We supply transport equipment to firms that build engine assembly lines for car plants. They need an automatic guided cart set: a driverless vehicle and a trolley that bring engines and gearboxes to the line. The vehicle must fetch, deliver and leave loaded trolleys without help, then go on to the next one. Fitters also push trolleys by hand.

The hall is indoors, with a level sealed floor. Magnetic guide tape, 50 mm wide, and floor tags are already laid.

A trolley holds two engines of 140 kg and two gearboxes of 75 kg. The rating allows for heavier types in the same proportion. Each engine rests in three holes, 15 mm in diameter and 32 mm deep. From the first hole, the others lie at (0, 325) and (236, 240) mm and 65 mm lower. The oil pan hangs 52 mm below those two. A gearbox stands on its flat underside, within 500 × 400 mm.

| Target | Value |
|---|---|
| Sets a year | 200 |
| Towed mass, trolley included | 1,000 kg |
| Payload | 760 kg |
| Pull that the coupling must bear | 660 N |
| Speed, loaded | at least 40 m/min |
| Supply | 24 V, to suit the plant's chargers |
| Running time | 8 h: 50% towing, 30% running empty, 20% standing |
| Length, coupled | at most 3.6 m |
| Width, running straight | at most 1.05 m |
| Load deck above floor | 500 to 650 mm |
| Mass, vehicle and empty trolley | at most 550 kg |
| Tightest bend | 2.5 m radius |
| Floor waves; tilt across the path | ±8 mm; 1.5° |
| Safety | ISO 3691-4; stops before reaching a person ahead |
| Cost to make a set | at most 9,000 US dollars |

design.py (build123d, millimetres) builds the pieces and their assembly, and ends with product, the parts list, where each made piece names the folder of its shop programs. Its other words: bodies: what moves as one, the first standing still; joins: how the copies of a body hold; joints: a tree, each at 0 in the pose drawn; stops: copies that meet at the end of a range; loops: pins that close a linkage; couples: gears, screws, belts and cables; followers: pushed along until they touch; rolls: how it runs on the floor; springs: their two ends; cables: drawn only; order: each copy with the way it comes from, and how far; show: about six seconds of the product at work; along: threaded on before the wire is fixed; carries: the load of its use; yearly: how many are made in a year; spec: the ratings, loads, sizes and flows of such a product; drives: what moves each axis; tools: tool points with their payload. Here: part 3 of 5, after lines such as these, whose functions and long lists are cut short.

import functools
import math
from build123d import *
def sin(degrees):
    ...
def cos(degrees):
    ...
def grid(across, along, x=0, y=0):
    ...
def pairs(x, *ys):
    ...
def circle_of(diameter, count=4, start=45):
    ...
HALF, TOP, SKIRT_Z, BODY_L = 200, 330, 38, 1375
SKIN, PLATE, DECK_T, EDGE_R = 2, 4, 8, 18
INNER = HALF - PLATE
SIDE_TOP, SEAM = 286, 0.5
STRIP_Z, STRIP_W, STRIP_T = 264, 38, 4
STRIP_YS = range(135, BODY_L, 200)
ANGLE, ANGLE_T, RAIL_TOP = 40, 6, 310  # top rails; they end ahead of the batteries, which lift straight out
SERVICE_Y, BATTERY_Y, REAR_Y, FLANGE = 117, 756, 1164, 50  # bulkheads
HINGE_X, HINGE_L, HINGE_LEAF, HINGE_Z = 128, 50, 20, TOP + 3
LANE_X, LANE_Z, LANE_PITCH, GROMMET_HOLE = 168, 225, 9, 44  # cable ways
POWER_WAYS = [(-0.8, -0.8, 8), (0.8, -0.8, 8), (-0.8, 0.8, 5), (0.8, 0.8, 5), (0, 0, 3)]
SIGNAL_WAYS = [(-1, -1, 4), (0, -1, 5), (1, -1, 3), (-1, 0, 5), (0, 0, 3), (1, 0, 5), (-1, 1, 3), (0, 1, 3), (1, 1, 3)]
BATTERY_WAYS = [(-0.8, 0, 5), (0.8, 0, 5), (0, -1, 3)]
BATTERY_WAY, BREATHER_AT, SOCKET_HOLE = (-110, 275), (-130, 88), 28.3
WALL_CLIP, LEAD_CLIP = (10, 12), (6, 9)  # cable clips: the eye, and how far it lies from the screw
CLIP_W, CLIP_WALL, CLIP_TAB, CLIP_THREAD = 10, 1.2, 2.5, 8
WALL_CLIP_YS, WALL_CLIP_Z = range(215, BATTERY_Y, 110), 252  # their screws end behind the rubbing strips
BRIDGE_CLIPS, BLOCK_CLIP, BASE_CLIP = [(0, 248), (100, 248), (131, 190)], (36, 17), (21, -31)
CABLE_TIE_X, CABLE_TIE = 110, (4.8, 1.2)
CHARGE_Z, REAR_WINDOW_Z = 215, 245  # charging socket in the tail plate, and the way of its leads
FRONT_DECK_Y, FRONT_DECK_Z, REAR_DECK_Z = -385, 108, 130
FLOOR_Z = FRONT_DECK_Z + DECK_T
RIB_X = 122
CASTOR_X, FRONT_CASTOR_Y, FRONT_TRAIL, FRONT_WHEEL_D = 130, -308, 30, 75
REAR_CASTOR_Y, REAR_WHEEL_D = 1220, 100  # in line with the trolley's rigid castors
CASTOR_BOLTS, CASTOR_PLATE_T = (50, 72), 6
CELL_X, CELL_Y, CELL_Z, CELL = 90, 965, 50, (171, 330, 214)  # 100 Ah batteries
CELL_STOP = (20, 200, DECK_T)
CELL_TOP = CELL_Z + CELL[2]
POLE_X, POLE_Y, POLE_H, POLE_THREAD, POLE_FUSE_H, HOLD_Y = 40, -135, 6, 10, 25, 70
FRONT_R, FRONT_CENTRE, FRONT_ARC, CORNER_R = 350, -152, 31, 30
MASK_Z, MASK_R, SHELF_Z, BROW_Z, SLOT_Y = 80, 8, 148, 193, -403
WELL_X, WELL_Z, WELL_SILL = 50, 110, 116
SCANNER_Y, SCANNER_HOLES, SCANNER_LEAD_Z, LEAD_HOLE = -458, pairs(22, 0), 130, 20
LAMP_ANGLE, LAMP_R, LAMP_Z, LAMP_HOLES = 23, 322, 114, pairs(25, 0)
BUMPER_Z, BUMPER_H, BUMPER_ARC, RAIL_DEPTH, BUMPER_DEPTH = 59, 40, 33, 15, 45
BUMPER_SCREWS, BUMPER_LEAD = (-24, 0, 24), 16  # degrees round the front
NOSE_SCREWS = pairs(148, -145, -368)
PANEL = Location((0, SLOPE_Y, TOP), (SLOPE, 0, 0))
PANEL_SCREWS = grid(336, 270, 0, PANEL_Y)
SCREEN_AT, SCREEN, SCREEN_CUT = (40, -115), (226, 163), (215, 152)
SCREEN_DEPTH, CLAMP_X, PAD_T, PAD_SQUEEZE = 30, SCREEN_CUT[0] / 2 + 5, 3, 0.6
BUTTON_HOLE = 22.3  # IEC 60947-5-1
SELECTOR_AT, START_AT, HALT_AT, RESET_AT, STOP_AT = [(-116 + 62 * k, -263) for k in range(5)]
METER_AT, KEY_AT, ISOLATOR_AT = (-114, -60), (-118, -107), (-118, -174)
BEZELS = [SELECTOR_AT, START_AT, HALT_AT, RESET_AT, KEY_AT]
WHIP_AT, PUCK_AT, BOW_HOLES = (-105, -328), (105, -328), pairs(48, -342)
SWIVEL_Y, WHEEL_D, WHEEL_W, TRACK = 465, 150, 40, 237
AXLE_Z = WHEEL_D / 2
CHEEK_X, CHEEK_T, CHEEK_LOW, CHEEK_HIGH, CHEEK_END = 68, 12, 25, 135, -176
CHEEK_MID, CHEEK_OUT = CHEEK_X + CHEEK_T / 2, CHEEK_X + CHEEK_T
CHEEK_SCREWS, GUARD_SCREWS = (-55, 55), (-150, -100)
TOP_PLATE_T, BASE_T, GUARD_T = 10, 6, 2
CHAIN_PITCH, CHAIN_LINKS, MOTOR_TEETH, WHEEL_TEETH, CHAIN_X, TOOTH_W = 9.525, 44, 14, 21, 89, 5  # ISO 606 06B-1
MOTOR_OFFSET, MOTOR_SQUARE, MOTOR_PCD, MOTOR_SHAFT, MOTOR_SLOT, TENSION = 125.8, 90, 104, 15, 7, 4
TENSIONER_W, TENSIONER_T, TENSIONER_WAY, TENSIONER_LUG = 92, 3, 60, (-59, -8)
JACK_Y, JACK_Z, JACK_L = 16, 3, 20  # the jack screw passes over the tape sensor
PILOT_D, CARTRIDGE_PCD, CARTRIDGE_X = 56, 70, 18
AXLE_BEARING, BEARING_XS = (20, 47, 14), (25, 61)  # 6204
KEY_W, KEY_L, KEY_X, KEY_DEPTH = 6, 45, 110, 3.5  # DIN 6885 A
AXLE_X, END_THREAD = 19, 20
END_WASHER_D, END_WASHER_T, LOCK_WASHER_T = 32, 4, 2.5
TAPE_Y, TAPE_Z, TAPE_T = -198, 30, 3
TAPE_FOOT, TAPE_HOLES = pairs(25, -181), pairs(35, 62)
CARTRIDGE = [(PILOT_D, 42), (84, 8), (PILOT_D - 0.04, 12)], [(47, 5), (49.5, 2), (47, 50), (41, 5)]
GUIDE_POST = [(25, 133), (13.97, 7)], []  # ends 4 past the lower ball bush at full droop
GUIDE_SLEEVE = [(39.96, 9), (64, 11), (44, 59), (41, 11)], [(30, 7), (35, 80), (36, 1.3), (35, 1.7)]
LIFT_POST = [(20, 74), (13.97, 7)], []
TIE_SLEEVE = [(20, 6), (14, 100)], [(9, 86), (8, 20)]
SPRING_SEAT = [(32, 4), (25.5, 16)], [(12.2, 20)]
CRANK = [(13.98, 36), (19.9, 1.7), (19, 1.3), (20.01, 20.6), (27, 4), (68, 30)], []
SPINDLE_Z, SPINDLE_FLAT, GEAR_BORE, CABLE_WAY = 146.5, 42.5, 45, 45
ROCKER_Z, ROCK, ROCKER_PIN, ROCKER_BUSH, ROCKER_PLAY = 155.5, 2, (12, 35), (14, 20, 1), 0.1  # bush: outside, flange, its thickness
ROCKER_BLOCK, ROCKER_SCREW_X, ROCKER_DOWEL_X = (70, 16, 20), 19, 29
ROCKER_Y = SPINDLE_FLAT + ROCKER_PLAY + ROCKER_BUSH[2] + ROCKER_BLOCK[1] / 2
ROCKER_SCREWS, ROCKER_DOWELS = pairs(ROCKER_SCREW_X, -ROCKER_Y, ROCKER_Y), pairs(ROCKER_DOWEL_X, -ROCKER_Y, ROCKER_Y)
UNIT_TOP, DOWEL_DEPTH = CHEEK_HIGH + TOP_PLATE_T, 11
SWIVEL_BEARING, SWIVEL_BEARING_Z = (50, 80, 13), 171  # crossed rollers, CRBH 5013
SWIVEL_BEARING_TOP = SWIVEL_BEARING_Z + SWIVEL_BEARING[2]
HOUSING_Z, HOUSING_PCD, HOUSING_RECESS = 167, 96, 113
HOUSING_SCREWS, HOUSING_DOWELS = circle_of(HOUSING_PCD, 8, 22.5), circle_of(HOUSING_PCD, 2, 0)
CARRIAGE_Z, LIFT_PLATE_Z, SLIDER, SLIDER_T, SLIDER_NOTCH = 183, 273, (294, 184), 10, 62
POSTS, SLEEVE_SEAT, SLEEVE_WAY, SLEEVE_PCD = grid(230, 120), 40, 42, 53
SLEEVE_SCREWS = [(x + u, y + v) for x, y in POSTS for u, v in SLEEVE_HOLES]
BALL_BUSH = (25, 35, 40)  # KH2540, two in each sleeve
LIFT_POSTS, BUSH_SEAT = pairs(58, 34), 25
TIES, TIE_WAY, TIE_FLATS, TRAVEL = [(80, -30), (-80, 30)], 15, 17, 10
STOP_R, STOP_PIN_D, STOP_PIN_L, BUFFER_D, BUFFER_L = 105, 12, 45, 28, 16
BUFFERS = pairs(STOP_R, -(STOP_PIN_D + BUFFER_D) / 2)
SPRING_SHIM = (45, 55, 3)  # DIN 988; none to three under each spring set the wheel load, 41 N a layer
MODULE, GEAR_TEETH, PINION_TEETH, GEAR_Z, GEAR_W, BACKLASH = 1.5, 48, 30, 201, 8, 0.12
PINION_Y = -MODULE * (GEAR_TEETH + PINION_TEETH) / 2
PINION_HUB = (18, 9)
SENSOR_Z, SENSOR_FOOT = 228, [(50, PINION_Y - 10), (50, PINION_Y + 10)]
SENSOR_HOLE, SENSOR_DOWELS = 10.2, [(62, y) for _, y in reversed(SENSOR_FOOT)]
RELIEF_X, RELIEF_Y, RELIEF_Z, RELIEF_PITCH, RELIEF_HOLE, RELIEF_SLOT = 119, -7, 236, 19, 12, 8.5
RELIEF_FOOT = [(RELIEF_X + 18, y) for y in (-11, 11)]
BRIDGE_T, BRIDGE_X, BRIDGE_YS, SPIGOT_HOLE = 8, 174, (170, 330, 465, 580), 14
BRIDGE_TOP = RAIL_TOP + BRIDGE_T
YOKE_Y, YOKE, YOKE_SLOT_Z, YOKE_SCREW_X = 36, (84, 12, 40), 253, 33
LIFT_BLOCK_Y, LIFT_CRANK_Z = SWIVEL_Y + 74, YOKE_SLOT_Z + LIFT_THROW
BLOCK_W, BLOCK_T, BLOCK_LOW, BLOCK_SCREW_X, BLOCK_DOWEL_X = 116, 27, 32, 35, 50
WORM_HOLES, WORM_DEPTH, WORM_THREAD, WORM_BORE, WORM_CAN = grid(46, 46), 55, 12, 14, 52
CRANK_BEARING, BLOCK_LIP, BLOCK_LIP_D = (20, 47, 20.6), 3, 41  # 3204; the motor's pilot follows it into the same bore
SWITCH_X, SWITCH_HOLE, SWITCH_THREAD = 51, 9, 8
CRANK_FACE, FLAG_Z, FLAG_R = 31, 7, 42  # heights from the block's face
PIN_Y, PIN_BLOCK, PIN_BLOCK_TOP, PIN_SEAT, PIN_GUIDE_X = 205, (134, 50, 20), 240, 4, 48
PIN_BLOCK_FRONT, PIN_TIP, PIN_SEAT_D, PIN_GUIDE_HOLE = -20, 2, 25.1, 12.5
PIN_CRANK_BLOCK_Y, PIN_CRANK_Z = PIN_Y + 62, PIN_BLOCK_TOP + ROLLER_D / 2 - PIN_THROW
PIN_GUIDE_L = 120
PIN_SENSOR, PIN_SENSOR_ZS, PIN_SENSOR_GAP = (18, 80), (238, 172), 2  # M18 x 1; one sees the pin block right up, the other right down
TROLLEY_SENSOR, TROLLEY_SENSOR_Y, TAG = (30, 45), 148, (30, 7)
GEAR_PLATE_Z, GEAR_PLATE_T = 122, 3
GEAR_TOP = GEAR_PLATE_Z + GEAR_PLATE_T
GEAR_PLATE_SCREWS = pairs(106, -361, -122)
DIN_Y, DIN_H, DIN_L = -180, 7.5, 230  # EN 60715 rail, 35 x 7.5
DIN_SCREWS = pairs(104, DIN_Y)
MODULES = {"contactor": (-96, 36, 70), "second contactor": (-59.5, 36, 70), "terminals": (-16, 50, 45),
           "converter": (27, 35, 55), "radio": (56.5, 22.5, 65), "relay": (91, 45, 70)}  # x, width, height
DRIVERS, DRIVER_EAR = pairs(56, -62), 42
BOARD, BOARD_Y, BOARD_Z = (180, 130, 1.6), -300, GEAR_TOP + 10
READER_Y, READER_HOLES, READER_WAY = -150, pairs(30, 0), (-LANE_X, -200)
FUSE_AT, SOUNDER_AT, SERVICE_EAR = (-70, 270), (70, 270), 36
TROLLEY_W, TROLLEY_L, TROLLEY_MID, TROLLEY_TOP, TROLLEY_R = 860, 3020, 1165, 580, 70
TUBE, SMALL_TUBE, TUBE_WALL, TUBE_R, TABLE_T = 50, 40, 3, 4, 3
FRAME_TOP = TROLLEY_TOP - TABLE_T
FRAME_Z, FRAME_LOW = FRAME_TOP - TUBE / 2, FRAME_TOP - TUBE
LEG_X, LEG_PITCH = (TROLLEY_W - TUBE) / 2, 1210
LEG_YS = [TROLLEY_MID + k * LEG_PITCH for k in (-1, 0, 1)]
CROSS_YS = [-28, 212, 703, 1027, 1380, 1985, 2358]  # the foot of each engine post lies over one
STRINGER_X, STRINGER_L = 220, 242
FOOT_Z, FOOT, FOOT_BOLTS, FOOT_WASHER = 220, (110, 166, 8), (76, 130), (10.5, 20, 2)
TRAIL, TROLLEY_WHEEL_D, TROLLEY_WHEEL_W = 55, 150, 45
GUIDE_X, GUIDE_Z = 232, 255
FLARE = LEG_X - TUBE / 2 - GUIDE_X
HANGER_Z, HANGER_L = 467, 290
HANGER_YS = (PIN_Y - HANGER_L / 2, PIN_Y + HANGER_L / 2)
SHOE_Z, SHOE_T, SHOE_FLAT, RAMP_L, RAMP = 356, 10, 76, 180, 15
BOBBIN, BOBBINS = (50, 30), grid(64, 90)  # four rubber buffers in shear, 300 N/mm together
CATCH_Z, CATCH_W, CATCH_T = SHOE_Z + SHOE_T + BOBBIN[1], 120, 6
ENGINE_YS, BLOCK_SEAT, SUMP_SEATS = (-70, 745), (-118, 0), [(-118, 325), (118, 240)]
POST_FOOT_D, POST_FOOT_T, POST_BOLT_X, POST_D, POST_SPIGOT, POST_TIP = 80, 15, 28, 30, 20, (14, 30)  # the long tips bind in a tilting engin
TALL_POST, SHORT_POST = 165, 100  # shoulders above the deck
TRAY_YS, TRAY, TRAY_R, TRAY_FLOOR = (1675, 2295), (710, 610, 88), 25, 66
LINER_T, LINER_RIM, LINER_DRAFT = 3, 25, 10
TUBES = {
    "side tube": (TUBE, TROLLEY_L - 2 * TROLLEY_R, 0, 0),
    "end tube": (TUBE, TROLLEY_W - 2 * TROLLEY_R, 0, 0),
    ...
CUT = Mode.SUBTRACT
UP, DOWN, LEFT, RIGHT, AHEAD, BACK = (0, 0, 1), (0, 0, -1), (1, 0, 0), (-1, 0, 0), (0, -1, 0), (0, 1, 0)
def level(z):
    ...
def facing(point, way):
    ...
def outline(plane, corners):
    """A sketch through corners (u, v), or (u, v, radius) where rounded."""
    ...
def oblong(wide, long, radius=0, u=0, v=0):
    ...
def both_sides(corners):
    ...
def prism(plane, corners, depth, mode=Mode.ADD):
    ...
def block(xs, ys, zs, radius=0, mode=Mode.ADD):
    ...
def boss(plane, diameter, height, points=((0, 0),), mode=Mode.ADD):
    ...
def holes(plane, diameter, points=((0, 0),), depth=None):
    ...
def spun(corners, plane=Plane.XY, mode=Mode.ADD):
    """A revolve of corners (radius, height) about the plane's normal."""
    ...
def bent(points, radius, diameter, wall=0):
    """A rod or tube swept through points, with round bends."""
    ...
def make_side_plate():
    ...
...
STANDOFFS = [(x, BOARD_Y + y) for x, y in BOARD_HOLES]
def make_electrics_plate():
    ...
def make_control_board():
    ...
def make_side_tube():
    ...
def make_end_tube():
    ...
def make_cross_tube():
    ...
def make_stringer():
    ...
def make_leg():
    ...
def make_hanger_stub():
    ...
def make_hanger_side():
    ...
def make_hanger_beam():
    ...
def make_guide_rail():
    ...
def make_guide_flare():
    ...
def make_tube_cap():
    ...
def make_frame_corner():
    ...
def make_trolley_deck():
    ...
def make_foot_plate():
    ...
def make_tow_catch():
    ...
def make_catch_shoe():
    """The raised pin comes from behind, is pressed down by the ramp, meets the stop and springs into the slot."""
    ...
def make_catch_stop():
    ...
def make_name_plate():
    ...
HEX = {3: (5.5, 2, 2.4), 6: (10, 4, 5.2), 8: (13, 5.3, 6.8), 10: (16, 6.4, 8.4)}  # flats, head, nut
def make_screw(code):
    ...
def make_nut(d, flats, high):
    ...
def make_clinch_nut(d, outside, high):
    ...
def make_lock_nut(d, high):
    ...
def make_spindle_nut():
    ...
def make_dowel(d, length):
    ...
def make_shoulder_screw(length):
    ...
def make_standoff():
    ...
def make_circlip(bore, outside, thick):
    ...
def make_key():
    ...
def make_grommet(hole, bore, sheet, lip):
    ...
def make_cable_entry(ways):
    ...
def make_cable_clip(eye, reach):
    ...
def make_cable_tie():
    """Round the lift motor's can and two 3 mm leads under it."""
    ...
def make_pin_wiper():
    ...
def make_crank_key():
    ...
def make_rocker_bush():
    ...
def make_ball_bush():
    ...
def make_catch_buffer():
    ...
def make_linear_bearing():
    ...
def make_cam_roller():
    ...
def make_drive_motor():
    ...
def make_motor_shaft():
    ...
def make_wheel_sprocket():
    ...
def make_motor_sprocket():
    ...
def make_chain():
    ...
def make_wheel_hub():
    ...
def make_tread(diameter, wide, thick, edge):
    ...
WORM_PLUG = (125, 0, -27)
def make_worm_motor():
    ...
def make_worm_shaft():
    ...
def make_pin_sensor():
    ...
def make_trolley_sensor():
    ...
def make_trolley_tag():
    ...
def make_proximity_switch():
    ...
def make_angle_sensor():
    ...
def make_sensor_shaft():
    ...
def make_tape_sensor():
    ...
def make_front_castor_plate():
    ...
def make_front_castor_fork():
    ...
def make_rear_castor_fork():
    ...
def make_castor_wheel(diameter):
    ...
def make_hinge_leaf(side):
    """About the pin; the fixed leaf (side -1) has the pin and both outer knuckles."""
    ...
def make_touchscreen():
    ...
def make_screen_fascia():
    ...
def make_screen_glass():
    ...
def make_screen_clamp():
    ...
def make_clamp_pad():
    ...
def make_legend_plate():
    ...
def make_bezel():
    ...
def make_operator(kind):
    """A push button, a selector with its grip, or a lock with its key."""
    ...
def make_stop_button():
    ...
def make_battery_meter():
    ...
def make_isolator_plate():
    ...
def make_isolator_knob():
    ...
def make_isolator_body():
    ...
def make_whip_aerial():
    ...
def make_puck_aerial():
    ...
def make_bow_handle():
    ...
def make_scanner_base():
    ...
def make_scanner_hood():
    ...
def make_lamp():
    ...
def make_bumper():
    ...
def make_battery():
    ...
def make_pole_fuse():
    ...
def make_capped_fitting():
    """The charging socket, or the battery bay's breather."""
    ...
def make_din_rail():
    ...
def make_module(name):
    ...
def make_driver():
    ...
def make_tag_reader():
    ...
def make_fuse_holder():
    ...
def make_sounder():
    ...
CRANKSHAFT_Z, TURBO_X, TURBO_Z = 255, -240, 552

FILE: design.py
def make_engine_sump():
    with BuildPart() as sump:
        prism(level(SHORT_POST), both_sides([(98, -42, 12), (98, 22), (138, 22, 6), (138, 392, 12)]), TALL_POST - SHORT_POST)
        for y in range(50, 390, 55):
            boss(level(SHORT_POST + 12), 20, TALL_POST - SHORT_POST - 12, pairs(138, y))
        boss(level(SHORT_POST + 12), 18, TALL_POST - SHORT_POST - 22, [(x, -42) for x in (-70, -25, 25, 70)])
        holes(level(SHORT_POST), POST_TIP[0] + 1, SUMP_SEATS, POST_TIP[1] + 2)
    return sump.part


def make_oil_pan():
    with BuildPart() as pan:
        extrude(outline(level(SHORT_POST), oblong(196, 320, 35, 0, 122)), 52, dir=DOWN, taper=12)
        fillet(pan.edges().group_by(Axis.Z)[0], 14)
    return pan.part


def make_flywheel():
    with BuildPart() as wheel:
        spun([(0, 0), (60, 0), (60, 6), (152, 6), (152, 20), (142, 20), (142, 45, 8), (0, 45)], facing((0, 400, CRANKSHAFT_Z), BACK))
    return wheel.part


def make_engine_mount():
    face = Plane.XZ.offset(35)
    with BuildPart() as mount:
        prism(face, [(-140, 402, 12), (-140, 450, 12), (-70, 545, 12), (-22, 545, 8), (-12, 515), (108, 520, 15), (126, 470, 15), (68, 368, 15), (0, 420, 20)], 62)
        for pocket in ([(-122, 420), (-75, 426), (-108, 468)], [(-62, 430), (-20, 436), (-28, 480)], [(-98, 478), (-68, 440), (-36, 490), (-62, 528)], [(30, 420), (64, 392), (84, 432)]):
            prism(face.offset(40), [(*corner, 4) for corner in pocket], 30, CUT)
        holes(face, 18, [(20, 485), (95, 480)])
    return mount.part


def make_turbocharger():
    shaft = facing((TURBO_X, 180, TURBO_Z), BACK)
    with BuildPart() as turbo:
        spun([(0, 0), (52, 0), (52, 50), (78, 60, 12), (78, 120, 20), (32, 132), (32, 170), (68, 178, 12), (68, 232, 20), (36, 240), (36, 290), (0, 290)], shaft)
        block((TURBO_X, -118), (235, 300), (TURBO_Z - 45, TURBO_Z + 35), 10)
        block((-150, -118), (60, 400), (470, 596), 10)  # manifold shield
        boss(facing((TURBO_X - 50, 350, TURBO_Z - 110), UP), 44, 160)  # wastegate actuator
        bent([(TURBO_X, 345, TURBO_Z - 20), (TURBO_X, 345, 405), (-205, 190, 385), (-175, 90, 365)], 55, 46)  # charge pipe
    return turbo.part


def make_turbo_cap():
    with BuildPart() as cap:
        spun([(0, 0), (52, 0), (52, 14), (58, 14), (58, -14, 8), (0, -14)], facing((TURBO_X, 180, TURBO_Z), BACK))
    return cap.part


def make_foil_wrap():
    with BuildPart() as wrap:
        prism(Plane.YZ.offset(-262), [(62, 448), (110, 436), (162, 462), (160, 500), (105, 512), (56, 490)], 112)
        chamfer(wrap.edges().group_by(Axis.X)[0], 16)
    return wrap.part


DIFF_AT = (95, 125)


def make_gearbox_case():
    """It stands on z = 0; its shafts run along x."""
    with BuildPart() as case:
        prism(Plane.YZ.offset(-255), [(-130, 0, 20), (150, 0, 30), (150, 240, 60), (40, 300, 40), (-130, 250, 30)], 270)
        spun([(0, 0), (150, 0), (158, 60), (158, 150), (165, 150), (165, 165), (145, 165), (135, 70), (0, 70)], facing((10, -20, 167), LEFT))  # bell
        spun([(0, 0), (118, 0), (118, 22), (70, 42), (58, 62), (0, 62)], facing((-245, *DIFF_AT), RIGHT))  # differential
        for angle in range(0, 180, 30):
            prism(Plane((-255, *DIFF_AT), (0, cos(angle), sin(angle)), RIGHT), oblong(226, 7), 40)
        for x in range(-230, 0, 45):
            prism(Plane.YZ.offset(x), [(-138, 205), (158, 205), (158, 250), (42, 312), (-138, 260)], 8)
        for angle in range(100, 250, 24):
            boss(facing((60, -20 + 156 * cos(angle), 167 + 156 * sin(angle)), LEFT), 22, 110)
        block((-295, -240), (-130, -70), (15, 200), 8)  # flange of the cover
        block((-170, -40), (-20, 60), (280, 330), 8)  # oil cooler
    return case.part


def make_gearbox_cover():
    with BuildPart() as cover:
        prism(Plane.XZ.offset(130), [(-294, 22, 15), (-40, 22, 25), (-40, 185, 45), (-255, 200, 40), (-294, 130, 20)], 52)
        fillet(cover.edges().group_by(Axis.Y)[0], 12)
    return cover.part


def make_flange_cap():
    with BuildPart() as cap:
        spun([(0, 0), (52, 0), (50, 10, 4), (0, 10)], facing((-307, *DIFF_AT), RIGHT))
    return cap.part


def make_card_pouch():
    with BuildPart() as pouch:
        prism(Plane.XY, oblong(100, 195, 14), 20)
        fillet(pouch.edges().group_by(Axis.Z)[-1], 8)
    return pouch.part


# ---- Places

def at(point, way=UP):
    return facing(point, way).location


def spots(points, z, way=UP, on=Location()):
    return [on * at((x, y, z), way) for x, y in points]


def on_each(frames, places):
    return [frame * place for frame in frames for place in places]


SWIVEL = Pos(0, SWIVEL_Y, 0)
SIDES = [SWIVEL * Rot(0, 0, turn) * Pos(0, 0, AXLE_Z) * Plane.YZ.location for turn in (0, 180)]  # left, right
MOTORS = on_each(SIDES, [Pos(-MOTOR_OFFSET, 0, CHEEK_X)])
MOTOR_SPROCKETS = on_each(SIDES, [Pos(-MOTOR_OFFSET, 0, CHAIN_X - TOOTH_W / 2)])
JACKS = on_each(MOTORS, [Plane((TENSIONER_LUG[0], JACK_Y, JACK_Z), BACK, RIGHT).location])
JACK_GAP = CHEEK_END + MOTOR_OFFSET - TENSIONER_LUG[0]
WHEEL_OUT = (TRACK + WHEEL_W) / 2
CRANKS = [Location((0, LIFT_BLOCK_Y, LIFT_CRANK_Z), (90, 0, 0)), Location((0, PIN_CRANK_BLOCK_Y, PIN_CRANK_Z), (90, 0, 0))]  # lift, pin
WORMS = on_each(CRANKS, [Pos(0, 0, -BLOCK_T)])
ROLLERS = [crank * Pos(*throw, CRANK_FACE) for crank, throw in zip(CRANKS, THROWS)]
CRANK_ENDS = on_each(CRANKS, [Pos(0, 0, CRANK_FACE - length_of(CRANK))])
CRANK_BEARINGS = on_each(CRANKS, [Pos(0, 0, -BLOCK_LIP - CRANK_BEARING[2])])
ROCKERS = [SWIVEL * at((0, side * ROCKER_Y, ROCKER_Z), (0, side, 0)) for side in (-1, 1)]
CARRIAGE_TOP, LIFT_PLATE_TOP, PIN_BLOCK_LOW = CARRIAGE_Z + SLIDER_T, LIFT_PLATE_Z + SLIDER_T, PIN_BLOCK_TOP - PIN_BLOCK[2]
SLEEVES = spots(POSTS, CARRIAGE_TOP - GUIDE_SLEEVE[0][0][1], UP, SWIVEL)
SLEEVE_STACK = [GUIDE_SLEEVE[1][0][1] + k * BALL_BUSH[2] for k in range(3)]
SHIM_Z = CARRIAGE_TOP + GUIDE_SLEEVE[0][1][1]
SPRING_Z = SHIM_Z + SPRING_SHIM[2]
PIN_GUIDES, PIN_GUIDE_Z = pairs(PIN_GUIDE_X, PIN_Y), PIN_BLOCK_TOP - PIN_GUIDE_L
PIN_SPRING_Z = PIN_GUIDE_Z + SPRING_SEAT[0][0][1]
PIN_SENSOR_Y = PIN_Y + PIN_BLOCK_FRONT - PIN_SENSOR_GAP - PIN_SENSOR[1]
TROLLEY_SENSOR_Z = TOP - SEAM - TROLLEY_SENSOR[1]
CATCH = Pos(0, PIN_Y, 0)
FACE = PANEL * Pos(0, 0, SKIN)
SCREEN_PLACE = FACE * Pos(*SCREEN_AT)
LAMPS = [radial(side * LAMP_ANGLE, LAMP_R, LAMP_Z).location for side in (1, -1)]
SERVICE = [Location((x, SERVICE_Y, z), (90, 0, 0)) for x, z in (FUSE_AT, SOUNDER_AT)]
GROMMETS = [at((x, y, LANE_Z), BACK) for x, y in pairs(LANE_X, 0)]
RELIEFS = [SWIVEL * Pos(0, RELIEF_Y) * Rot(0, 0, turn) for turn in (0, 180)]
RELIEF_WAYS = on_each(RELIEFS, [at((RELIEF_X, y, z), LEFT) for y, z in pairs(RELIEF_PITCH / 2, RELIEF_Z)])  # tape, angle, both motors
WALL_CLIPS = [Plane((side * INNER, y, WALL_CLIP_Z), DOWN, (-side, 0, 0)).location for side, ys in ((1, WALL_CLIP_YS[:-1]), (-1, WALL_CLIP_YS)) for y in ys]
LEAD_CLIPS = [*[Plane((x, y, RAIL_TOP), way, DOWN).location for (x, y), way in zip(BRIDGE_CLIPS, (BACK, BACK, LEFT))],
              Plane((BLOCK_CLIP[0], LIFT_BLOCK_Y + BLOCK_CLIP[1], LIFT_CRANK_Z - BLOCK_LOW), AHEAD, DOWN).location, SWIVEL * Plane((*BASE_CLIP, CHEEK_LOW), RIGHT, UP).location]
SCREEN_SIDES = [SCREEN_PLACE, SCREEN_PLACE * Rot(0, 0, 180)]
PLUS_POLE = Pos(CELL_X + POLE_X, CELL_Y + POLE_Y, CELL_TOP + POLE_H)
HOLD_RODS = [(0, CELL_Y - HOLD_Y), (0, CELL_Y + HOLD_Y)]
FRONT_CASTORS, REAR_CASTORS = pairs(CASTOR_X, FRONT_CASTOR_Y), pairs(CASTOR_X, REAR_CASTOR_Y)
LEGS = pairs(LEG_X, LEG_YS[0], LEG_YS[2], LEG_YS[1])  # four on swivel castors, then two on rigid ones
TROLLEY_WHEELS = [(x, y + TRAIL) for x, y in LEGS]
LEG_BOLTS = [point for leg in LEGS for point in grid(*FOOT_BOLTS, *leg)]
TROLLEY_FRONT = TROLLEY_MID - TROLLEY_L / 2
CORNERS = [(1, -1), (1, 1), (-1, 1), (-1, -1)]

TUBE_ENDS = [*[((i * LEG_X, TROLLEY_MID + k * TUBES["side tube"][1] / 2, FRAME_Z), (0, k, 0)) for i in (1, -1) for k in (-1, 1)],
             *[((i * TUBES["end tube"][1] / 2, TROLLEY_MID + k * (TROLLEY_L - TUBE) / 2, FRAME_Z), (i, 0, 0)) for k in (-1, 1) for i in (1, -1)]]
ENGINES = [Pos(0, y, TROLLEY_TOP) for y in ENGINE_YS]
GEARBOXES = [Pos(0, y, TROLLEY_TOP + TRAY_FLOOR + LINER_T) for y in TRAY_YS]


def lying(point, along, mitre_side=UP):
    return Plane(point, mitre_side, along).location


SCREWS = {
    "Strip screw": "ISO10642 M4x8", "Lid screw": "ISO7380 M4x8", "Hinge screw": "ISO10642 M3x10", "Castor bolt": "ISO4017 M8x16", "Hold-down rod": "ROD M6x240",
    "Nose screw": "ISO4762 M6x12", "Panel screw": "ISO7380 M4x8", "Bow screw": "ISO7380 M4x8", "Clamp screw": "ISO7380 M4x10", "Lamp screw": "ISO7380 M4x10",
    "Scanner screw": "ISO4762 M3x8", "Bumper screw": "ISO4762 M6x12", "Cartridge screw": "ISO4762 M6x16", "Motor screw": "ISO4762 M6x30", "Sprocket set screw": "ISO4026 M5x8",
    "Axle screw": "ISO7380 M8x20", "Guard screw": "ISO7380 M4x8", "Cheek screw": "ISO4762 M6x20", "Base screw": "ISO10642 M6x16", "Bracket screw": "ISO4762 M4x8",
    "Tape sensor screw": "ISO7380 M4x10", "Rocker screw": "ISO4762 M8x25", "Housing screw": "ISO4762 M6x20", "Sensor bracket screw": "ISO4762 M4x10", "Pinion set screw": "ISO4026 M3x6",
    "Yoke screw": "ISO4762 M5x20", "Post screw": "ISO7380 M8x20", "Block screw": "ISO7380 M8x25", "Worm motor screw": "ISO4762 M5x65", "Sleeve screw": "ISO4762 M5x20",
    "Switch screw": "ISO4762 M3x20", "Linear bearing screw": "ISO4762 M5x10", "Pin screw": "ISO4762 M10x30", "Bridge screw": "ISO4762 M6x16", "Plate screw": "ISO4762 M4x16",
    "Rail screw": "ISO4762 M3x6", "Driver screw": "ISO4762 M3x8", "Board screw": "ISO4762 M3x6", "Reader screw": "ISO4762 M4x45", "Service screw": "ISO4762 M4x10",
    "Trolley castor bolt": "ISO4017 M10x30", "Foot bolt": "ISO4017 M8x30", "Catch bolt": "ISO4017 M10x16", "Relief screw": "ISO4762 M4x10", "Pole screw": "ISO4762 M6x12",
    "Jack screw": f"ISO4017 M6x{JACK_L}", "Tie screw": "ISO4017 M8x80", "Wall clip screw": "ISO7380 M4x6", "Lead clip screw": "ISO7380 M4x8", "Tag screw": "ISO10642 M4x16",
}


def screws(name, places):
    return [place * make_screw(SCREWS[name]) for place in places]


def copies(piece, places):
    return [place * piece for place in places]


if __name__ == "__main__":
    assembly = Compound(children=[
        *copies(make_side_plate(), [Pos(INNER, 0, 0), Pos(-HALF, 0, 0)]),  # Side plate
        Pos(0, PLATE, 0) * make_front_plate(),  # Front plate-1
        Pos(0, BODY_L, 0) * make_tail_plate(),  # Tail plate-1
        Pos(0, SERVICE_Y, 0) * make_service_bulkhead(),  # Service bulkhead-1
        Pos(0, BATTERY_Y, 0) * make_battery_bulkhead(),  # Battery bulkhead-1
        Location((0, REAR_Y, 0), (0, 0, 180)) * make_rear_bulkhead(),  # Rear bulkhead-1
        Pos(INNER, 0, RAIL_TOP) * make_left_top_rail(),  # Left top rail-1
        Pos(-INNER, 0, RAIL_TOP) * make_right_top_rail(),  # Right top rail-1
        Pos(0, 0, FRONT_DECK_Z) * make_front_deck(),  # Front deck-1
        Pos(0, 0, REAR_DECK_Z) * make_rear_deck(),  # Rear deck-1
        *copies(make_deck_rib(), spots(pairs(RIB_X, 0), FLOOR_Z)),  # Deck rib
        Pos(0, CELL_Y, CELL_Z) * make_battery_tray(),  # Battery tray-1
        *copies(make_battery_stop(), spots(pairs(INNER - CELL_STOP[0] / 2, CELL_Y), CELL_Z)),  # Battery stop
        *copies(make_clinch_nut(6, 11, 4), spots(HOLD_RODS, CELL_Z - PLATE, DOWN)),  # Tray nut
        *copies(make_rubbing_strip(), [Pos(HALF, 0, STRIP_Z), Location((-HALF, 0, STRIP_Z), (0, 180, 0))]),  # Rubbing strip
        *screws("Strip screw", [at((side * (HALF + STRIP_T), y, STRIP_Z), (side, 0, 0)) for side in (1, -1) for y in STRIP_YS]),  # Strip screw
        *copies(make_grommet(GROMMET_HOLE, 38, PLATE, 2), GROMMETS),  # Grommet
        Location((-LANE_X, SERVICE_Y + PLATE, LANE_Z), (90, 0, 0)) * make_cable_entry(POWER_WAYS),  # Power grommet-1
        Location((LANE_X, SERVICE_Y + PLATE, LANE_Z), (90, 0, 0)) * make_cable_entry(SIGNAL_WAYS),  # Signal grommet-1
        Location((BATTERY_WAY[0], BATTERY_Y + PLATE, BATTERY_WAY[1]), (90, 0, 0)) * make_cable_entry(BATTERY_WAYS),  # Battery grommet-1
        Pos(*READER_WAY, FRONT_DECK_Z) * make_grommet(GROMMET_HOLE, 38, DECK_T, 2),  # Deck grommet-1
        at((0, SLOT_Y, SCANNER_LEAD_Z), BACK) * make_grommet(LEAD_HOLE, 14, SKIN, 2),  # Lead grommet-1
        *copies(make_cable_clip(*WALL_CLIP), WALL_CLIPS),  # Wall clip
        *screws("Wall clip screw", on_each(WALL_CLIPS, [Pos(0, 0, CLIP_TAB)])),  # Wall clip screw
        *copies(make_cable_clip(*LEAD_CLIP), LEAD_CLIPS),  # Lead clip
        *screws("Lead clip screw", on_each(LEAD_CLIPS, [Pos(0, 0, CLIP_TAB)])),  # Lead clip screw
        WORMS[0] * Plane((CABLE_TIE_X, *WORM_PLUG[1:]), DOWN, LEFT).location * make_cable_tie(),  # Cable tie-1
        Pos(0, 0, 0) * make_front_lid(),  # Front lid-1
        Pos(0, 0, 0) * make_battery_lid(),  # Battery lid-1
        *screws("Lid screw", spots(FRONT_LID_SCREWS + BATTERY_LID_SCREWS, TOP)),  # Lid screw
        Pos(0, PIN_Y, TOP - SKIN) * make_pin_wiper(),  # Pin wiper-1
        Pos(0, 0, TOP - SKIN) * make_service_flap(),  # Service flap-1
        *copies(make_hinge_leaf(-1), spots(pairs(HINGE_X, 0), HINGE_Z)),  # Fixed hinge leaf
        *copies(make_hinge_leaf(1), spots(pairs(HINGE_X, 0), HINGE_Z)),  # Moving hinge leaf
        *screws("Hinge screw", spots(CROWN_SCREWS + FLAP_SCREWS, TOP + 2)),  # Hinge screw
        *copies(make_lock_nut(3, 4), spots(CROWN_SCREWS + FLAP_SCREWS, TOP - SKIN, DOWN)),  # Hinge nut

        *copies(make_front_castor_plate(), spots(FRONT_CASTORS, 0)),  # Front castor plate
        *copies(make_front_castor_fork(), spots(FRONT_CASTORS, 0)),  # Front castor fork
        *copies(make_castor_wheel(FRONT_WHEEL_D), spots(FRONT_CASTORS, FRONT_WHEEL_D / 2, LEFT, Pos(0, FRONT_TRAIL))),  # Front castor wheel
        *copies(make_rear_castor_fork(), spots(REAR_CASTORS, 0)),  # Rear castor fork
        *copies(make_castor_wheel(REAR_WHEEL_D), spots(REAR_CASTORS, REAR_WHEEL_D / 2, LEFT)),  # Rear castor wheel
        *screws("Castor bolt", spots(castor_bolts(FRONT_CASTOR_Y), FRONT_DECK_Z - CASTOR_PLATE_T, DOWN) + spots(castor_bolts(REAR_CASTOR_Y), REAR_DECK_Z - CASTOR_PLATE_T, DOWN)),  # Castor bolt

        Pos(0, 0, 0) * make_nose_hood(),  # Nose hood-1
        Pos(0, 0, 0) * make_nose_crown(),  # Nose crown-1
        Pos(0, 0, 0) * make_nose_brow(),  # Nose brow-1
        Pos(0, 0, 0) * make_lamp_mask(),  # Lamp mask-1
        Pos(0, 0, 0) * make_nose_apron(),  # Nose apron-1
        Pos(0, 0, 0) * make_slot_roof(),  # Slot roof-1
        Pos(0, 0, 0) * make_scanner_shelf(),  # Scanner shelf-1
        *copies(make_lamp_tab(), LAMPS),  # Lamp tab
        *copies(make_nose_lug(), [Location((x, y, FLOOR_Z), (0, 0, 0 if x > 0 else 180)) for x, y in NOSE_SCREWS]),  # Nose lug
        Pos(0, 0, BUMPER_Z) * make_bumper_rail(),  # Bumper rail-1
        *screws("Nose screw", spots(NOSE_SCREWS, FLOOR_Z + PLATE)),  # Nose screw
        Pos(0, 0, BUMPER_Z) * make_bumper(),  # Bumper-1
        *screws("Bumper screw", [radial(angle, FRONT_R + RAIL_DEPTH - SKIN - 0.03, BUMPER_Z).location * Rot(180, 0, 0) for angle in BUMPER_SCREWS]),  # Bumper screw
        *copies(make_lamp(), LAMPS),  # Lamp
        *screws("Lamp screw", on_each(LAMPS, spots(LAMP_HOLES, -SKIN, DOWN))),  # Lamp screw
        Pos(0, SCANNER_Y, WELL_Z) * make_scanner_base(),  # Scanner-1
        Pos(0, SCANNER_Y, WELL_Z) * make_scanner_hood(),  # Scanner hood-1
        *screws("Scanner screw", spots(SCANNER_HOLES, WELL_Z - SKIN, DOWN, Pos(0, SCANNER_Y))),  # Scanner screw
        PANEL * Pos(*WHIP_AT) * make_whip_aerial(),  # Whip aerial-1
        PANEL * Pos(*PUCK_AT) * make_puck_aerial(),  # Puck aerial-1
        *copies(make_nut(8, 13, 4), spots([WHIP_AT, PUCK_AT], -SKIN, DOWN, PANEL)),  # Aerial nut
        PANEL * Pos(0, BOW_HOLES[0][1]) * make_bow_handle(),  # Bow handle-1
        *screws("Bow screw", spots(BOW_HOLES, -SKIN, DOWN, PANEL)),  # Bow screw

        PANEL * make_control_panel(),  # Control panel-1
        *copies(make_clinch_nut(4, 7.9, 2), spots(PANEL_SCREWS, -SKIN, DOWN, PANEL)),  # Panel nut
        *screws("Panel screw", spots(PANEL_SCREWS, 0, UP, FACE)),  # Panel screw
        SCREEN_PLACE * make_touchscreen(),  # Touchscreen-1
        SCREEN_PLACE * make_screen_fascia(),  # Screen fascia-1
        SCREEN_PLACE * make_screen_glass(),  # Screen window-1
        *copies(make_screen_clamp(), SCREEN_SIDES),  # Screen clamp
        *copies(make_clamp_pad(), SCREEN_SIDES),  # Clamp pad
        *screws("Clamp screw", spots(pairs(95, -30, 30), -SCREEN_DEPTH - SKIN, DOWN, SCREEN_PLACE)),  # Clamp screw
        *copies(make_legend_plate(), spots(BEZELS[:4], 0, UP, FACE)),  # Legend plate
        *copies(make_bezel(), spots(BEZELS[:4], 0, UP, FACE) + spots([KEY_AT], -1, UP, FACE)),  # Bezel
        FACE * Pos(*SELECTOR_AT) * make_operator("selector"),  # Mode selector-1
        FACE * Pos(*START_AT) * make_operator("button"),  # Start button-1
        FACE * Pos(*HALT_AT) * make_operator("button"),  # Halt button-1
        FACE * Pos(*RESET_AT) * make_operator("button"),  # Reset button-1
        FACE * Pos(*KEY_AT, -1) * make_operator("key"),  # Key switch-1
        FACE * Pos(*STOP_AT) * make_stop_button(),  # Emergency stop-1
        FACE * Pos(*STOP_AT) * ring(BUTTON_HOLE, 60, 2),  # Stop collar-1
        FACE * Pos(*METER_AT) * make_battery_meter(),  # Charge meter-1
        *copies(make_nut(22, 27, 6), spots([*BEZELS, STOP_AT, METER_AT], 0, DOWN, PANEL)),  # Ring nut
        FACE * Pos(*ISOLATOR_AT) * make_isolator_plate(),  # Isolator plate-1
        FACE * Pos(*ISOLATOR_AT) * make_isolator_knob(),  # Isolator knob-1
        FACE * Pos(*ISOLATOR_AT) * make_isolator_body(),  # Isolator-1

        *copies(make_cheek(), on_each(SIDES, [Pos(0, 0, CHEEK_X)])),  # Cheek
        *copies(make_cartridge(), on_each(SIDES, [Pos(0, 0, CARTRIDGE_X)])),  # Cartridge
        *screws("Cartridge screw", on_each(SIDES, spots(circle_of(CARTRIDGE_PCD), CHEEK_X - CARTRIDGE[0][1][1], DOWN))),  # Cartridge screw
        *copies(ring(AXLE_BEARING[0], 28.6, AXLE_BEARING[2]), on_each(SIDES, [Pos(0, 0, x) for x in BEARING_XS])),  # Axle bearing inner
        *copies(ring(29.2, *AXLE_BEARING[1:]), on_each(SIDES, [Pos(0, 0, x) for x in BEARING_XS])),  # Axle bearing outer
        *copies(make_inner_spacer(), on_each(SIDES, [Pos(0, 0, BEARING_XS[0] + AXLE_BEARING[2])])),  # Inner spacer
        *copies(make_outer_spacer(), on_each(SIDES, [Pos(0, 0, BEARING_XS[0] + AXLE_BEARING[2])])),  # Outer spacer
        *copies(make_circlip(41, 49.5, 1.75), on_each(SIDES, [Pos(0, 0, BEARING_XS[0] - 1.75)])),  # Cartridge circlip
        *copies(make_axle(), on_each(SIDES, [Pos(0, 0, AXLE_X)])),  # Axle
        *copies(make_sprocket_spacer(), on_each(SIDES, [Pos(0, 0, BEARING_XS[1] + AXLE_BEARING[2])])),  # Sprocket spacer
        *copies(make_key(), on_each(SIDES, [Pos(0, 0, KEY_X)])),  # Axle key
        *copies(make_wheel_sprocket(), on_each(SIDES, [Pos(0, 0, CHAIN_X - TOOTH_W / 2)])),  # Wheel sprocket
        *copies(make_wheel_hub(), on_each(SIDES, [Pos(0, 0, WHEEL_OUT - WHEEL_W)])),  # Drive wheel hub
        *copies(make_tread(WHEEL_D, WHEEL_W, 14, 4), on_each(SIDES, [Pos(0, 0, TRACK / 2)])),  # Drive tyre
        *copies(make_end_washer(), on_each(SIDES, [Pos(0, 0, WHEEL_OUT)]) + spots(BRIDGE_SPIGOTS, BRIDGE_TOP)),  # End washer
        *copies(ring(8.7, 13.5, LOCK_WASHER_T), on_each(SIDES, [Pos(0, 0, WHEEL_OUT + END_WASHER_T)])),  # Lock washer
        *screws("Axle screw", on_each(SIDES, [Pos(0, 0, WHEEL_OUT + END_WASHER_T + LOCK_WASHER_T)])),  # Axle screw
        *copies(make_drive_motor(), MOTORS),  # Drive motor
        *copies(make_motor_shaft(), MOTORS),  # Motor shaft
        *copies(make_tension_plate(), MOTORS),  # Tension plate
        *screws("Motor screw", on_each(MOTORS, spots(circle_of(MOTOR_PCD), CHEEK_T + TENSIONER_T))),  # Motor screw
        *screws("Jack screw", on_each(JACKS, [Pos(0, 0, JACK_L - JACK_GAP)])),  # Jack screw
        *copies(make_nut(6, HEX[6][0], HEX[6][2]), on_each(JACKS, [Pos(0, 0, z) for z in (TENSIONER_T, -HEX[6][2])])),  # Jack nut
        *copies(make_motor_sprocket(), MOTOR_SPROCKETS),  # Motor sprocket
        *screws("Sprocket set screw", on_each(MOTOR_SPROCKETS, [at((0, MOTOR_SHAFT / 2 + 8, 13), BACK)])),  # Sprocket set screw
        *copies(make_chain(), on_each(SIDES, [Pos(0, 0, CHAIN_X)])),  # Chain
        *copies(make_chain_guard(), SIDES),  # Chain guard
        *screws("Guard screw", on_each(SIDES, [at((x, CHEEK_HIGH - AXLE_Z + GUARD_T, CHEEK_MID), BACK) for x in GUARD_SCREWS])),  # Guard screw
        SWIVEL * Pos(0, 0, CHEEK_HIGH) * make_top_plate(),  # Top plate-1
        *screws("Cheek screw", spots(pairs(CHEEK_MID, *CHEEK_SCREWS), CHEEK_HIGH + TOP_PLATE_T, UP, SWIVEL)),  # Cheek screw
        *copies(make_dowel(5, 20), spots(pairs(CHEEK_MID, 0), CHEEK_HIGH - 10, UP, SWIVEL) + spots(HOUSING_DOWELS, CARRIAGE_Z - 10, UP, SWIVEL)),  # Dowel
        *copies(make_dowel(5, 20), spots(ROCKER_DOWELS, CHEEK_HIGH, UP, SWIVEL)),  # Dowel
        SWIVEL * Pos(0, 0, CHEEK_LOW - BASE_T) * make_base_plate(),  # Base plate-1
        *screws("Base screw", spots(pairs(CHEEK_MID, *CHEEK_SCREWS), CHEEK_LOW - BASE_T, DOWN, SWIVEL)),  # Base screw
        SWIVEL * make_tape_bracket(),  # Tape bracket-1
        *screws("Bracket screw", spots(TAPE_FOOT, CHEEK_LOW + TAPE_T, UP, SWIVEL)),  # Bracket screw
        SWIVEL * Pos(0, TAPE_Y) * make_tape_sensor(),  # Tape sensor-1
        *screws("Tape sensor screw", [SWIVEL * at((x, TAPE_Y + TAPE_T, z), BACK) for x, z in TAPE_HOLES]),  # Tape sensor screw
        SWIVEL * Pos(0, STOP_R, CHEEK_HIGH) * make_dowel(STOP_PIN_D, STOP_PIN_L),  # Stop pin-1

        SWIVEL * Pos(0, 0, SPINDLE_Z) * make_spindle(),  # Spindle-1
        *copies(make_dowel(*ROCKER_PIN), on_each(ROCKERS, [Pos(0, 0, ROCKER_BLOCK[1] / 2 - ROCKER_PIN[1])])),  # Rocker pin
        *copies(make_rocker_bush(), on_each(ROCKERS, [Pos(0, 0, -ROCKER_BLOCK[1] / 2)])),  # Rocker bush
        *copies(make_rocker_block(), spots([(0, -ROCKER_Y), (0, ROCKER_Y)], UNIT_TOP, UP, SWIVEL)),  # Rocker block
        *screws("Rocker screw", spots(ROCKER_SCREWS, CHEEK_HIGH, DOWN, SWIVEL)),  # Rocker screw
        SWIVEL * Pos(0, 0, SWIVEL_BEARING_Z) * ring(SWIVEL_BEARING[0], 65, SWIVEL_BEARING[2]),  # Swivel bearing inner-1
        SWIVEL * Pos(0, 0, SWIVEL_BEARING_Z) * ring(65.1, *SWIVEL_BEARING[1:]),  # Swivel bearing outer-1
        SWIVEL * Pos(0, 0, SWIVEL_BEARING_TOP) * make_spindle_nut(),  # Spindle nut-1
        SWIVEL * Pos(0, 0, HOUSING_Z) * make_swivel_housing(),  # Swivel housing-1
        *screws("Housing screw", spots(HOUSING_SCREWS, CARRIAGE_TOP, UP, SWIVEL)),  # Housing screw
        SWIVEL * Pos(0, 0, GEAR_Z) * make_swivel_gear(),  # Swivel gear-1
        SWIVEL * Pos(0, PINION_Y, GEAR_Z) * make_sensor_pinion(),  # Sensor pinion-1
        *screws("Pinion set screw", [SWIVEL * at((8.5, PINION_Y, GEAR_Z + GEAR_W + PINION_HUB[1] / 2), LEFT)]),  # Pinion set screw
        SWIVEL * make_sensor_bracket(),  # Sensor bracket-1
        *screws("Sensor bracket screw", spots(SENSOR_FOOT, CARRIAGE_TOP + SKIN, UP, SWIVEL)),  # Sensor bracket screw
        *copies(make_dowel(4, 12), spots(SENSOR_DOWELS, CARRIAGE_TOP - 8, UP, SWIVEL)),  # Sensor dowel
        SWIVEL * Pos(0, PINION_Y, SENSOR_Z) * make_angle_sensor(),  # Angle sensor-1
        SWIVEL * Pos(0, PINION_Y, SENSOR_Z) * make_sensor_shaft(),  # Sensor shaft-1
        SWIVEL * at((0, PINION_Y, SENSOR_Z - SKIN), DOWN) * make_nut(10, 16, 5),  # Sensor nut-1
        SWIVEL * Pos(0, 0, CARRIAGE_Z) * make_carriage(),  # Carriage-1
        *copies(ring(12, BUFFER_D, BUFFER_L), spots(BUFFERS, CARRIAGE_Z, DOWN, SWIVEL)),  # Buffer
        *copies(make_shoulder_screw(BUFFER_L), spots(BUFFERS, CARRIAGE_Z - BUFFER_L, DOWN, SWIVEL)),  # Buffer screw
        *copies(make_relief_bracket(), RELIEFS),  # Relief bracket
        *screws("Relief screw", on_each(RELIEFS, spots(RELIEF_FOOT, CARRIAGE_TOP + SKIN))),  # Relief screw
        RELIEF_WAYS[0] * make_grommet(RELIEF_HOLE, 5, SKIN, 2),  # Tape lead grommet-1
        RELIEF_WAYS[1] * make_grommet(RELIEF_HOLE, 4, SKIN, 2),  # Angle lead grommet-1
        *copies(make_grommet(RELIEF_HOLE, 8, SKIN, 2), RELIEF_WAYS[2:]),  # Motor lead grommet
        SWIVEL * Pos(0, 0, LIFT_PLATE_Z) * make_lift_plate(),  # Lift plate-1
        *copies(make_guide_bush(), spots(LIFT_POSTS, LIFT_PLATE_TOP, DOWN, SWIVEL)),  # Guide bush
        *copies(make_guide_sleeve(), SLEEVES),  # Guide sleeve
        *copies(make_ball_bush(), on_each(SLEEVES, [Pos(0, 0, z) for z in SLEEVE_STACK[:2]])),  # Ball bush
        *copies(make_circlip(31.4, 36, 1.2), on_each(SLEEVES, [Pos(0, 0, SLEEVE_STACK[2])])),  # Sleeve circlip
        *screws("Sleeve screw", spots(SLEEVE_SCREWS, CARRIAGE_Z, DOWN, SWIVEL)),  # Sleeve screw
        *copies(ring(*SPRING_SHIM), spots(POSTS, SHIM_Z, UP, SWIVEL)),  # Spring shim
        *copies(make_load_spring(), spots(POSTS, SPRING_Z, UP, SWIVEL)),  # Load spring
        *copies(make_tie_sleeve(), spots(TIES, LIFT_PLATE_Z - length_of(TIE_SLEEVE), UP, SWIVEL)),  # Tie sleeve
        *screws("Tie screw", spots(TIES, LIFT_PLATE_TOP, UP, SWIVEL)),  # Tie screw
        SWIVEL * Location((0, YOKE_Y + YOKE[1] / 2, LIFT_PLATE_Z), (90, 0, 0)) * make_yoke(),  # Yoke-1
        *screws("Yoke screw", spots(pairs(YOKE_SCREW_X, YOKE_Y), LIFT_PLATE_TOP, UP, SWIVEL)),  # Yoke screw

        Pos(0, 0, RAIL_TOP) * make_bridge(),  # Bridge-1
        *screws("Bridge screw", spots(pairs(BRIDGE_X, *BRIDGE_YS), BRIDGE_TOP)),  # Bridge screw
        *copies(make_guide_post(), spots(POSTS, RAIL_TOP - GUIDE_POST[0][0][1], UP, SWIVEL)),  # Guide post
        *copies(make_lift_post(), spots(LIFT_POSTS, RAIL_TOP - LIFT_POST[0][0][1], UP, SWIVEL)),  # Lift post
        *screws("Post screw", spots(BRIDGE_SPIGOTS, BRIDGE_TOP + END_WASHER_T)),  # Post screw
        CRANKS[0] * make_lift_crank_block(),  # Lift crank block-1
        CRANKS[1] * make_pin_crank_block(),  # Pin crank block-1
        *screws("Block screw", spots(pairs(BLOCK_SCREW_X, *BLOCK_YS), BRIDGE_TOP)),  # Block screw
        *copies(make_dowel(6, 20), spots(BLOCK_DOWELS, BRIDGE_TOP - 20)),  # Block dowel
        *copies(ring(CRANK_BEARING[0], 33, CRANK_BEARING[2]), CRANK_BEARINGS),  # Crank bearing inner
        *copies(ring(33.1, *CRANK_BEARING[1:]), CRANK_BEARINGS),  # Crank bearing outer
        *copies(make_crank(), CRANK_ENDS),  # Crank
        *copies(make_circlip(19, 24, 1.2), on_each(CRANK_BEARINGS, [Pos(0, 0, -1.2)])),  # Crank circlip
        *copies(make_crank_key(), CRANK_ENDS),  # Crank key
        *copies(make_dowel(6, 20), on_each(CRANKS, [at((FLAG_R, 0, FLAG_Z), RIGHT)])),  # Crank flag
        *copies(make_cam_roller(), ROLLERS),  # Cam roller
        WORMS[0] * make_worm_motor(),  # Lift motor-1
        WORMS[0] * make_worm_shaft(),  # Lift motor shaft-1
        WORMS[1] * make_worm_motor(),  # Pin motor-1

        WORMS[1] * make_worm_shaft(),  # Pin motor shaft-1
        *screws("Worm motor screw", on_each(WORMS, spots(WORM_HOLES, -WORM_DEPTH, DOWN))),  # Worm motor screw
        *copies(make_proximity_switch(), on_each(CRANKS, spots(pairs(SWITCH_X, 0), 0))),  # Proximity sensor
        *screws("Switch screw", on_each(CRANKS, spots(pairs(SWITCH_X, -SWITCH_HOLE, SWITCH_HOLE), 14))),  # Switch screw
        Pos(0, PIN_Y, BRIDGE_TOP) * make_linear_bearing(),  # Linear bearing-1
        *screws("Linear bearing screw", spots(LINEAR_SCREWS, BRIDGE_TOP + 3)),  # Linear bearing screw
        Pos(0, PIN_Y, PIN_BLOCK_TOP - PIN_SEAT) * make_tow_pin(),  # Tow pin-1
        Pos(0, PIN_Y, PIN_BLOCK_TOP) * make_pin_block(),  # Pin block-1
        *screws("Pin screw", [at((0, PIN_Y, PIN_BLOCK_LOW), DOWN)]),  # Pin screw
        *copies(make_pillar(), spots(PIN_GUIDES, PIN_BLOCK_TOP)),  # Pillar
        *copies(make_shoulder_screw(PIN_GUIDE_L), spots(PIN_GUIDES, PIN_GUIDE_Z, DOWN)),  # Pin guide screw
        *copies(make_spring_seat(), spots(PIN_GUIDES, PIN_GUIDE_Z)),  # Spring seat
        *copies(make_pin_spring(), spots(PIN_GUIDES, PIN_SPRING_Z)),  # Pin spring
        *copies(make_pin_sensor(), [at((0, PIN_SENSOR_Y, z), BACK) for z in PIN_SENSOR_ZS]),  # Pin sensor
        *copies(make_nut(PIN_SENSOR[0], 24, 4), [at((0, y, z), way) for z in PIN_SENSOR_ZS for y, way in ((SERVICE_Y, AHEAD), (SERVICE_Y + PLATE, BACK))]),  # Pin sensor nut
        Pos(0, TROLLEY_SENSOR_Y, TROLLEY_SENSOR_Z) * make_trolley_sensor(),  # Trolley sensor-1
        *copies(make_nut(TROLLEY_SENSOR[0], 36, 5), [at((0, TROLLEY_SENSOR_Y, BRIDGE_TOP)), at((0, TROLLEY_SENSOR_Y, RAIL_TOP), DOWN)]),  # Trolley sensor nut

        *copies(make_battery(), spots(pairs(CELL_X, CELL_Y), CELL_Z)),  # Battery
        Pos(0, CELL_Y, CELL_TOP) * make_battery_strap(),  # Battery strap-1
        *screws("Hold-down rod", spots(HOLD_RODS, CELL_TOP + 17)),  # Hold-down rod
        *copies(make_lock_nut(6, 7), spots(HOLD_RODS, CELL_TOP + PLATE)),  # Strap nut
        PLUS_POLE * make_pole_fuse(),  # Pole fuse-1
        *screws("Pole screw", [PLUS_POLE * Pos(0, 0, 4)]),  # Pole screw
        at((0, BODY_L, CHARGE_Z), BACK) * make_capped_fitting(),  # Charge socket-1
        at((BREATHER_AT[0], BATTERY_Y, BREATHER_AT[1]), AHEAD) * make_capped_fitting(),  # Breather-1
        *copies(make_nut(28, 34, 5), [at((0, BODY_L - PLATE, CHARGE_Z), AHEAD), at((BREATHER_AT[0], BATTERY_Y + PLATE, BREATHER_AT[1]), BACK)]),  # Socket nut
        Pos(0, 0, GEAR_PLATE_Z) * make_electrics_plate(),  # Electrics plate-1
        *copies(ring(4.3, 10, GEAR_PLATE_Z - FLOOR_Z), spots(GEAR_PLATE_SCREWS, FLOOR_Z)),  # Plate spacer
        *screws("Plate screw", spots(GEAR_PLATE_SCREWS, GEAR_TOP)),  # Plate screw
        Pos(0, DIN_Y, GEAR_TOP + DIN_H) * make_din_rail(),  # DIN rail-1
        *screws("Rail screw", spots(DIN_SCREWS, GEAR_TOP + 1)),  # Rail screw
        *copies(make_module("contactor"), [Pos(MODULES[name][0], DIN_Y, GEAR_TOP + DIN_H) for name in ("contactor", "second contactor")]),  # Contactor
        Pos(MODULES["terminals"][0], DIN_Y, GEAR_TOP + DIN_H) * make_module("terminals"),  # Terminal block-1
        Pos(MODULES["converter"][0], DIN_Y, GEAR_TOP + DIN_H) * make_module("converter"),  # Converter-1
        Pos(MODULES["radio"][0], DIN_Y, GEAR_TOP + DIN_H) * make_module("radio"),  # Radio-1
        Pos(MODULES["relay"][0], DIN_Y, GEAR_TOP + DIN_H) * make_module("relay"),  # Safety relay-1
        *copies(make_driver(), spots(DRIVERS, GEAR_TOP)),  # Motor driver
        *screws("Driver screw", spots(DRIVER_SCREWS, GEAR_TOP + 3)),  # Driver screw
        *copies(make_standoff(), spots(STANDOFFS, GEAR_TOP)),  # Standoff
        Pos(0, BOARD_Y, BOARD_Z) * make_control_board(),  # Control board-1
        *screws("Board screw", spots(STANDOFFS, BOARD_Z + BOARD[2])),  # Board screw
        Pos(0, READER_Y, FRONT_DECK_Z) * make_tag_reader(),  # Tag reader-1
        *screws("Reader screw", spots(READER_HOLES, FRONT_DECK_Z - 40, DOWN, Pos(0, READER_Y))),  # Reader screw
        SERVICE[0] * make_fuse_holder(),  # Main fuse-1
        SERVICE[1] * make_sounder(),  # Sounder-1
        *screws("Service screw", on_each(SERVICE, spots(pairs(SERVICE_EAR, 0), 4))),  # Service screw

        Pos(0, 0, FRAME_TOP) * make_trolley_deck(),  # Trolley deck-1
        *copies(make_side_tube(), [lying((x, y, FRAME_Z), BACK) for x, y in pairs(LEG_X, TROLLEY_MID)]),  # Side tube
        *copies(make_end_tube(), [lying((0, TROLLEY_MID + end * (TROLLEY_L - TUBE) / 2, FRAME_Z), LEFT) for end in (-1, 1)]),  # End tube
        *copies(make_tube_cap(), [at(*end) for end in TUBE_ENDS]),  # Tube cap
        *copies(make_cross_tube(), [lying((0, y, FRAME_Z), LEFT) for y in CROSS_YS]),  # Cross tube
        *copies(make_stringer(), [lying((x, y, FRAME_Z), BACK) for x, y in pairs(STRINGER_X, CROSS_YS[0] - (TUBE + STRINGER_L) / 2, CROSS_YS[-1] + (TUBE + STRINGER_L) / 2)]),  # Stringer
        *copies(make_frame_corner(), [Location((i * (TROLLEY_W / 2 - TROLLEY_R), TROLLEY_MID + k * (TROLLEY_L / 2 - TROLLEY_R), FRAME_Z), (0, 0, 90 * n)) for n, (i, k) in enumerate(CORNERS)]),  # Frame corner
        *copies(make_leg(), spots(LEGS, FRAME_LOW - TUBES["leg"][1] / 2)),  # Leg
        *copies(make_foot_plate(), spots(LEGS, FOOT_Z)),  # Foot plate
        *copies(make_hanger_stub(), spots(pairs(LEG_X, *HANGER_YS), FRAME_LOW - TUBES["hanger stub"][1] / 2)),  # Hanger stub
        *copies(make_hanger_side(), [lying((side * LEG_X, PIN_Y, HANGER_Z), BACK, (side, 0, 0)) for side in (1, -1)]),  # Hanger side
        *copies(make_hanger_beam(), [lying((0, y, HANGER_Z), LEFT, way) for y, way in zip(HANGER_YS, (AHEAD, BACK))]),  # Hanger beam
        CATCH * Pos(0, 0, CATCH_Z) * make_tow_catch(),  # Tow catch-1
        CATCH * Pos(0, 0, SHOE_Z) * make_catch_shoe(),  # Catch shoe-1
        CATCH * Pos(0, 0, SHOE_Z) * make_catch_stop(),  # Catch stop-1
        *copies(make_catch_buffer(), spots(BOBBINS, SHOE_Z + SHOE_T, UP, CATCH)),  # Catch buffer
        *screws("Catch bolt", spots(BOBBINS, CATCH_Z + CATCH_T, UP, CATCH)),  # Catch bolt
        at((0, TROLLEY_SENSOR_Y, SHOE_Z), DOWN) * make_trolley_tag(),  # Trolley tag-1
        *screws("Tag screw", [at((0, TROLLEY_SENSOR_Y, SHOE_Z - TAG[1]), DOWN)]),  # Tag screw
        Location((0, TROLLEY_FRONT, FRAME_Z), (90, 0, 0)) * make_name_plate(),  # Name plate-1
        *copies(make_guide_rail(), [lying((side * GUIDE_X, TROLLEY_MID, GUIDE_Z), BACK, (side, 0, 0)) for side in (1, -1)]),  # Guide rail
        *copies(make_guide_flare(), [lying((i * (GUIDE_X + FLARE / 2), TROLLEY_MID + k * (LEG_PITCH - FLARE / 2), GUIDE_Z), (i, k, 0), (i, -k, 0)) for i, k in pairs(1, -1, 1)]),  # Guide flare
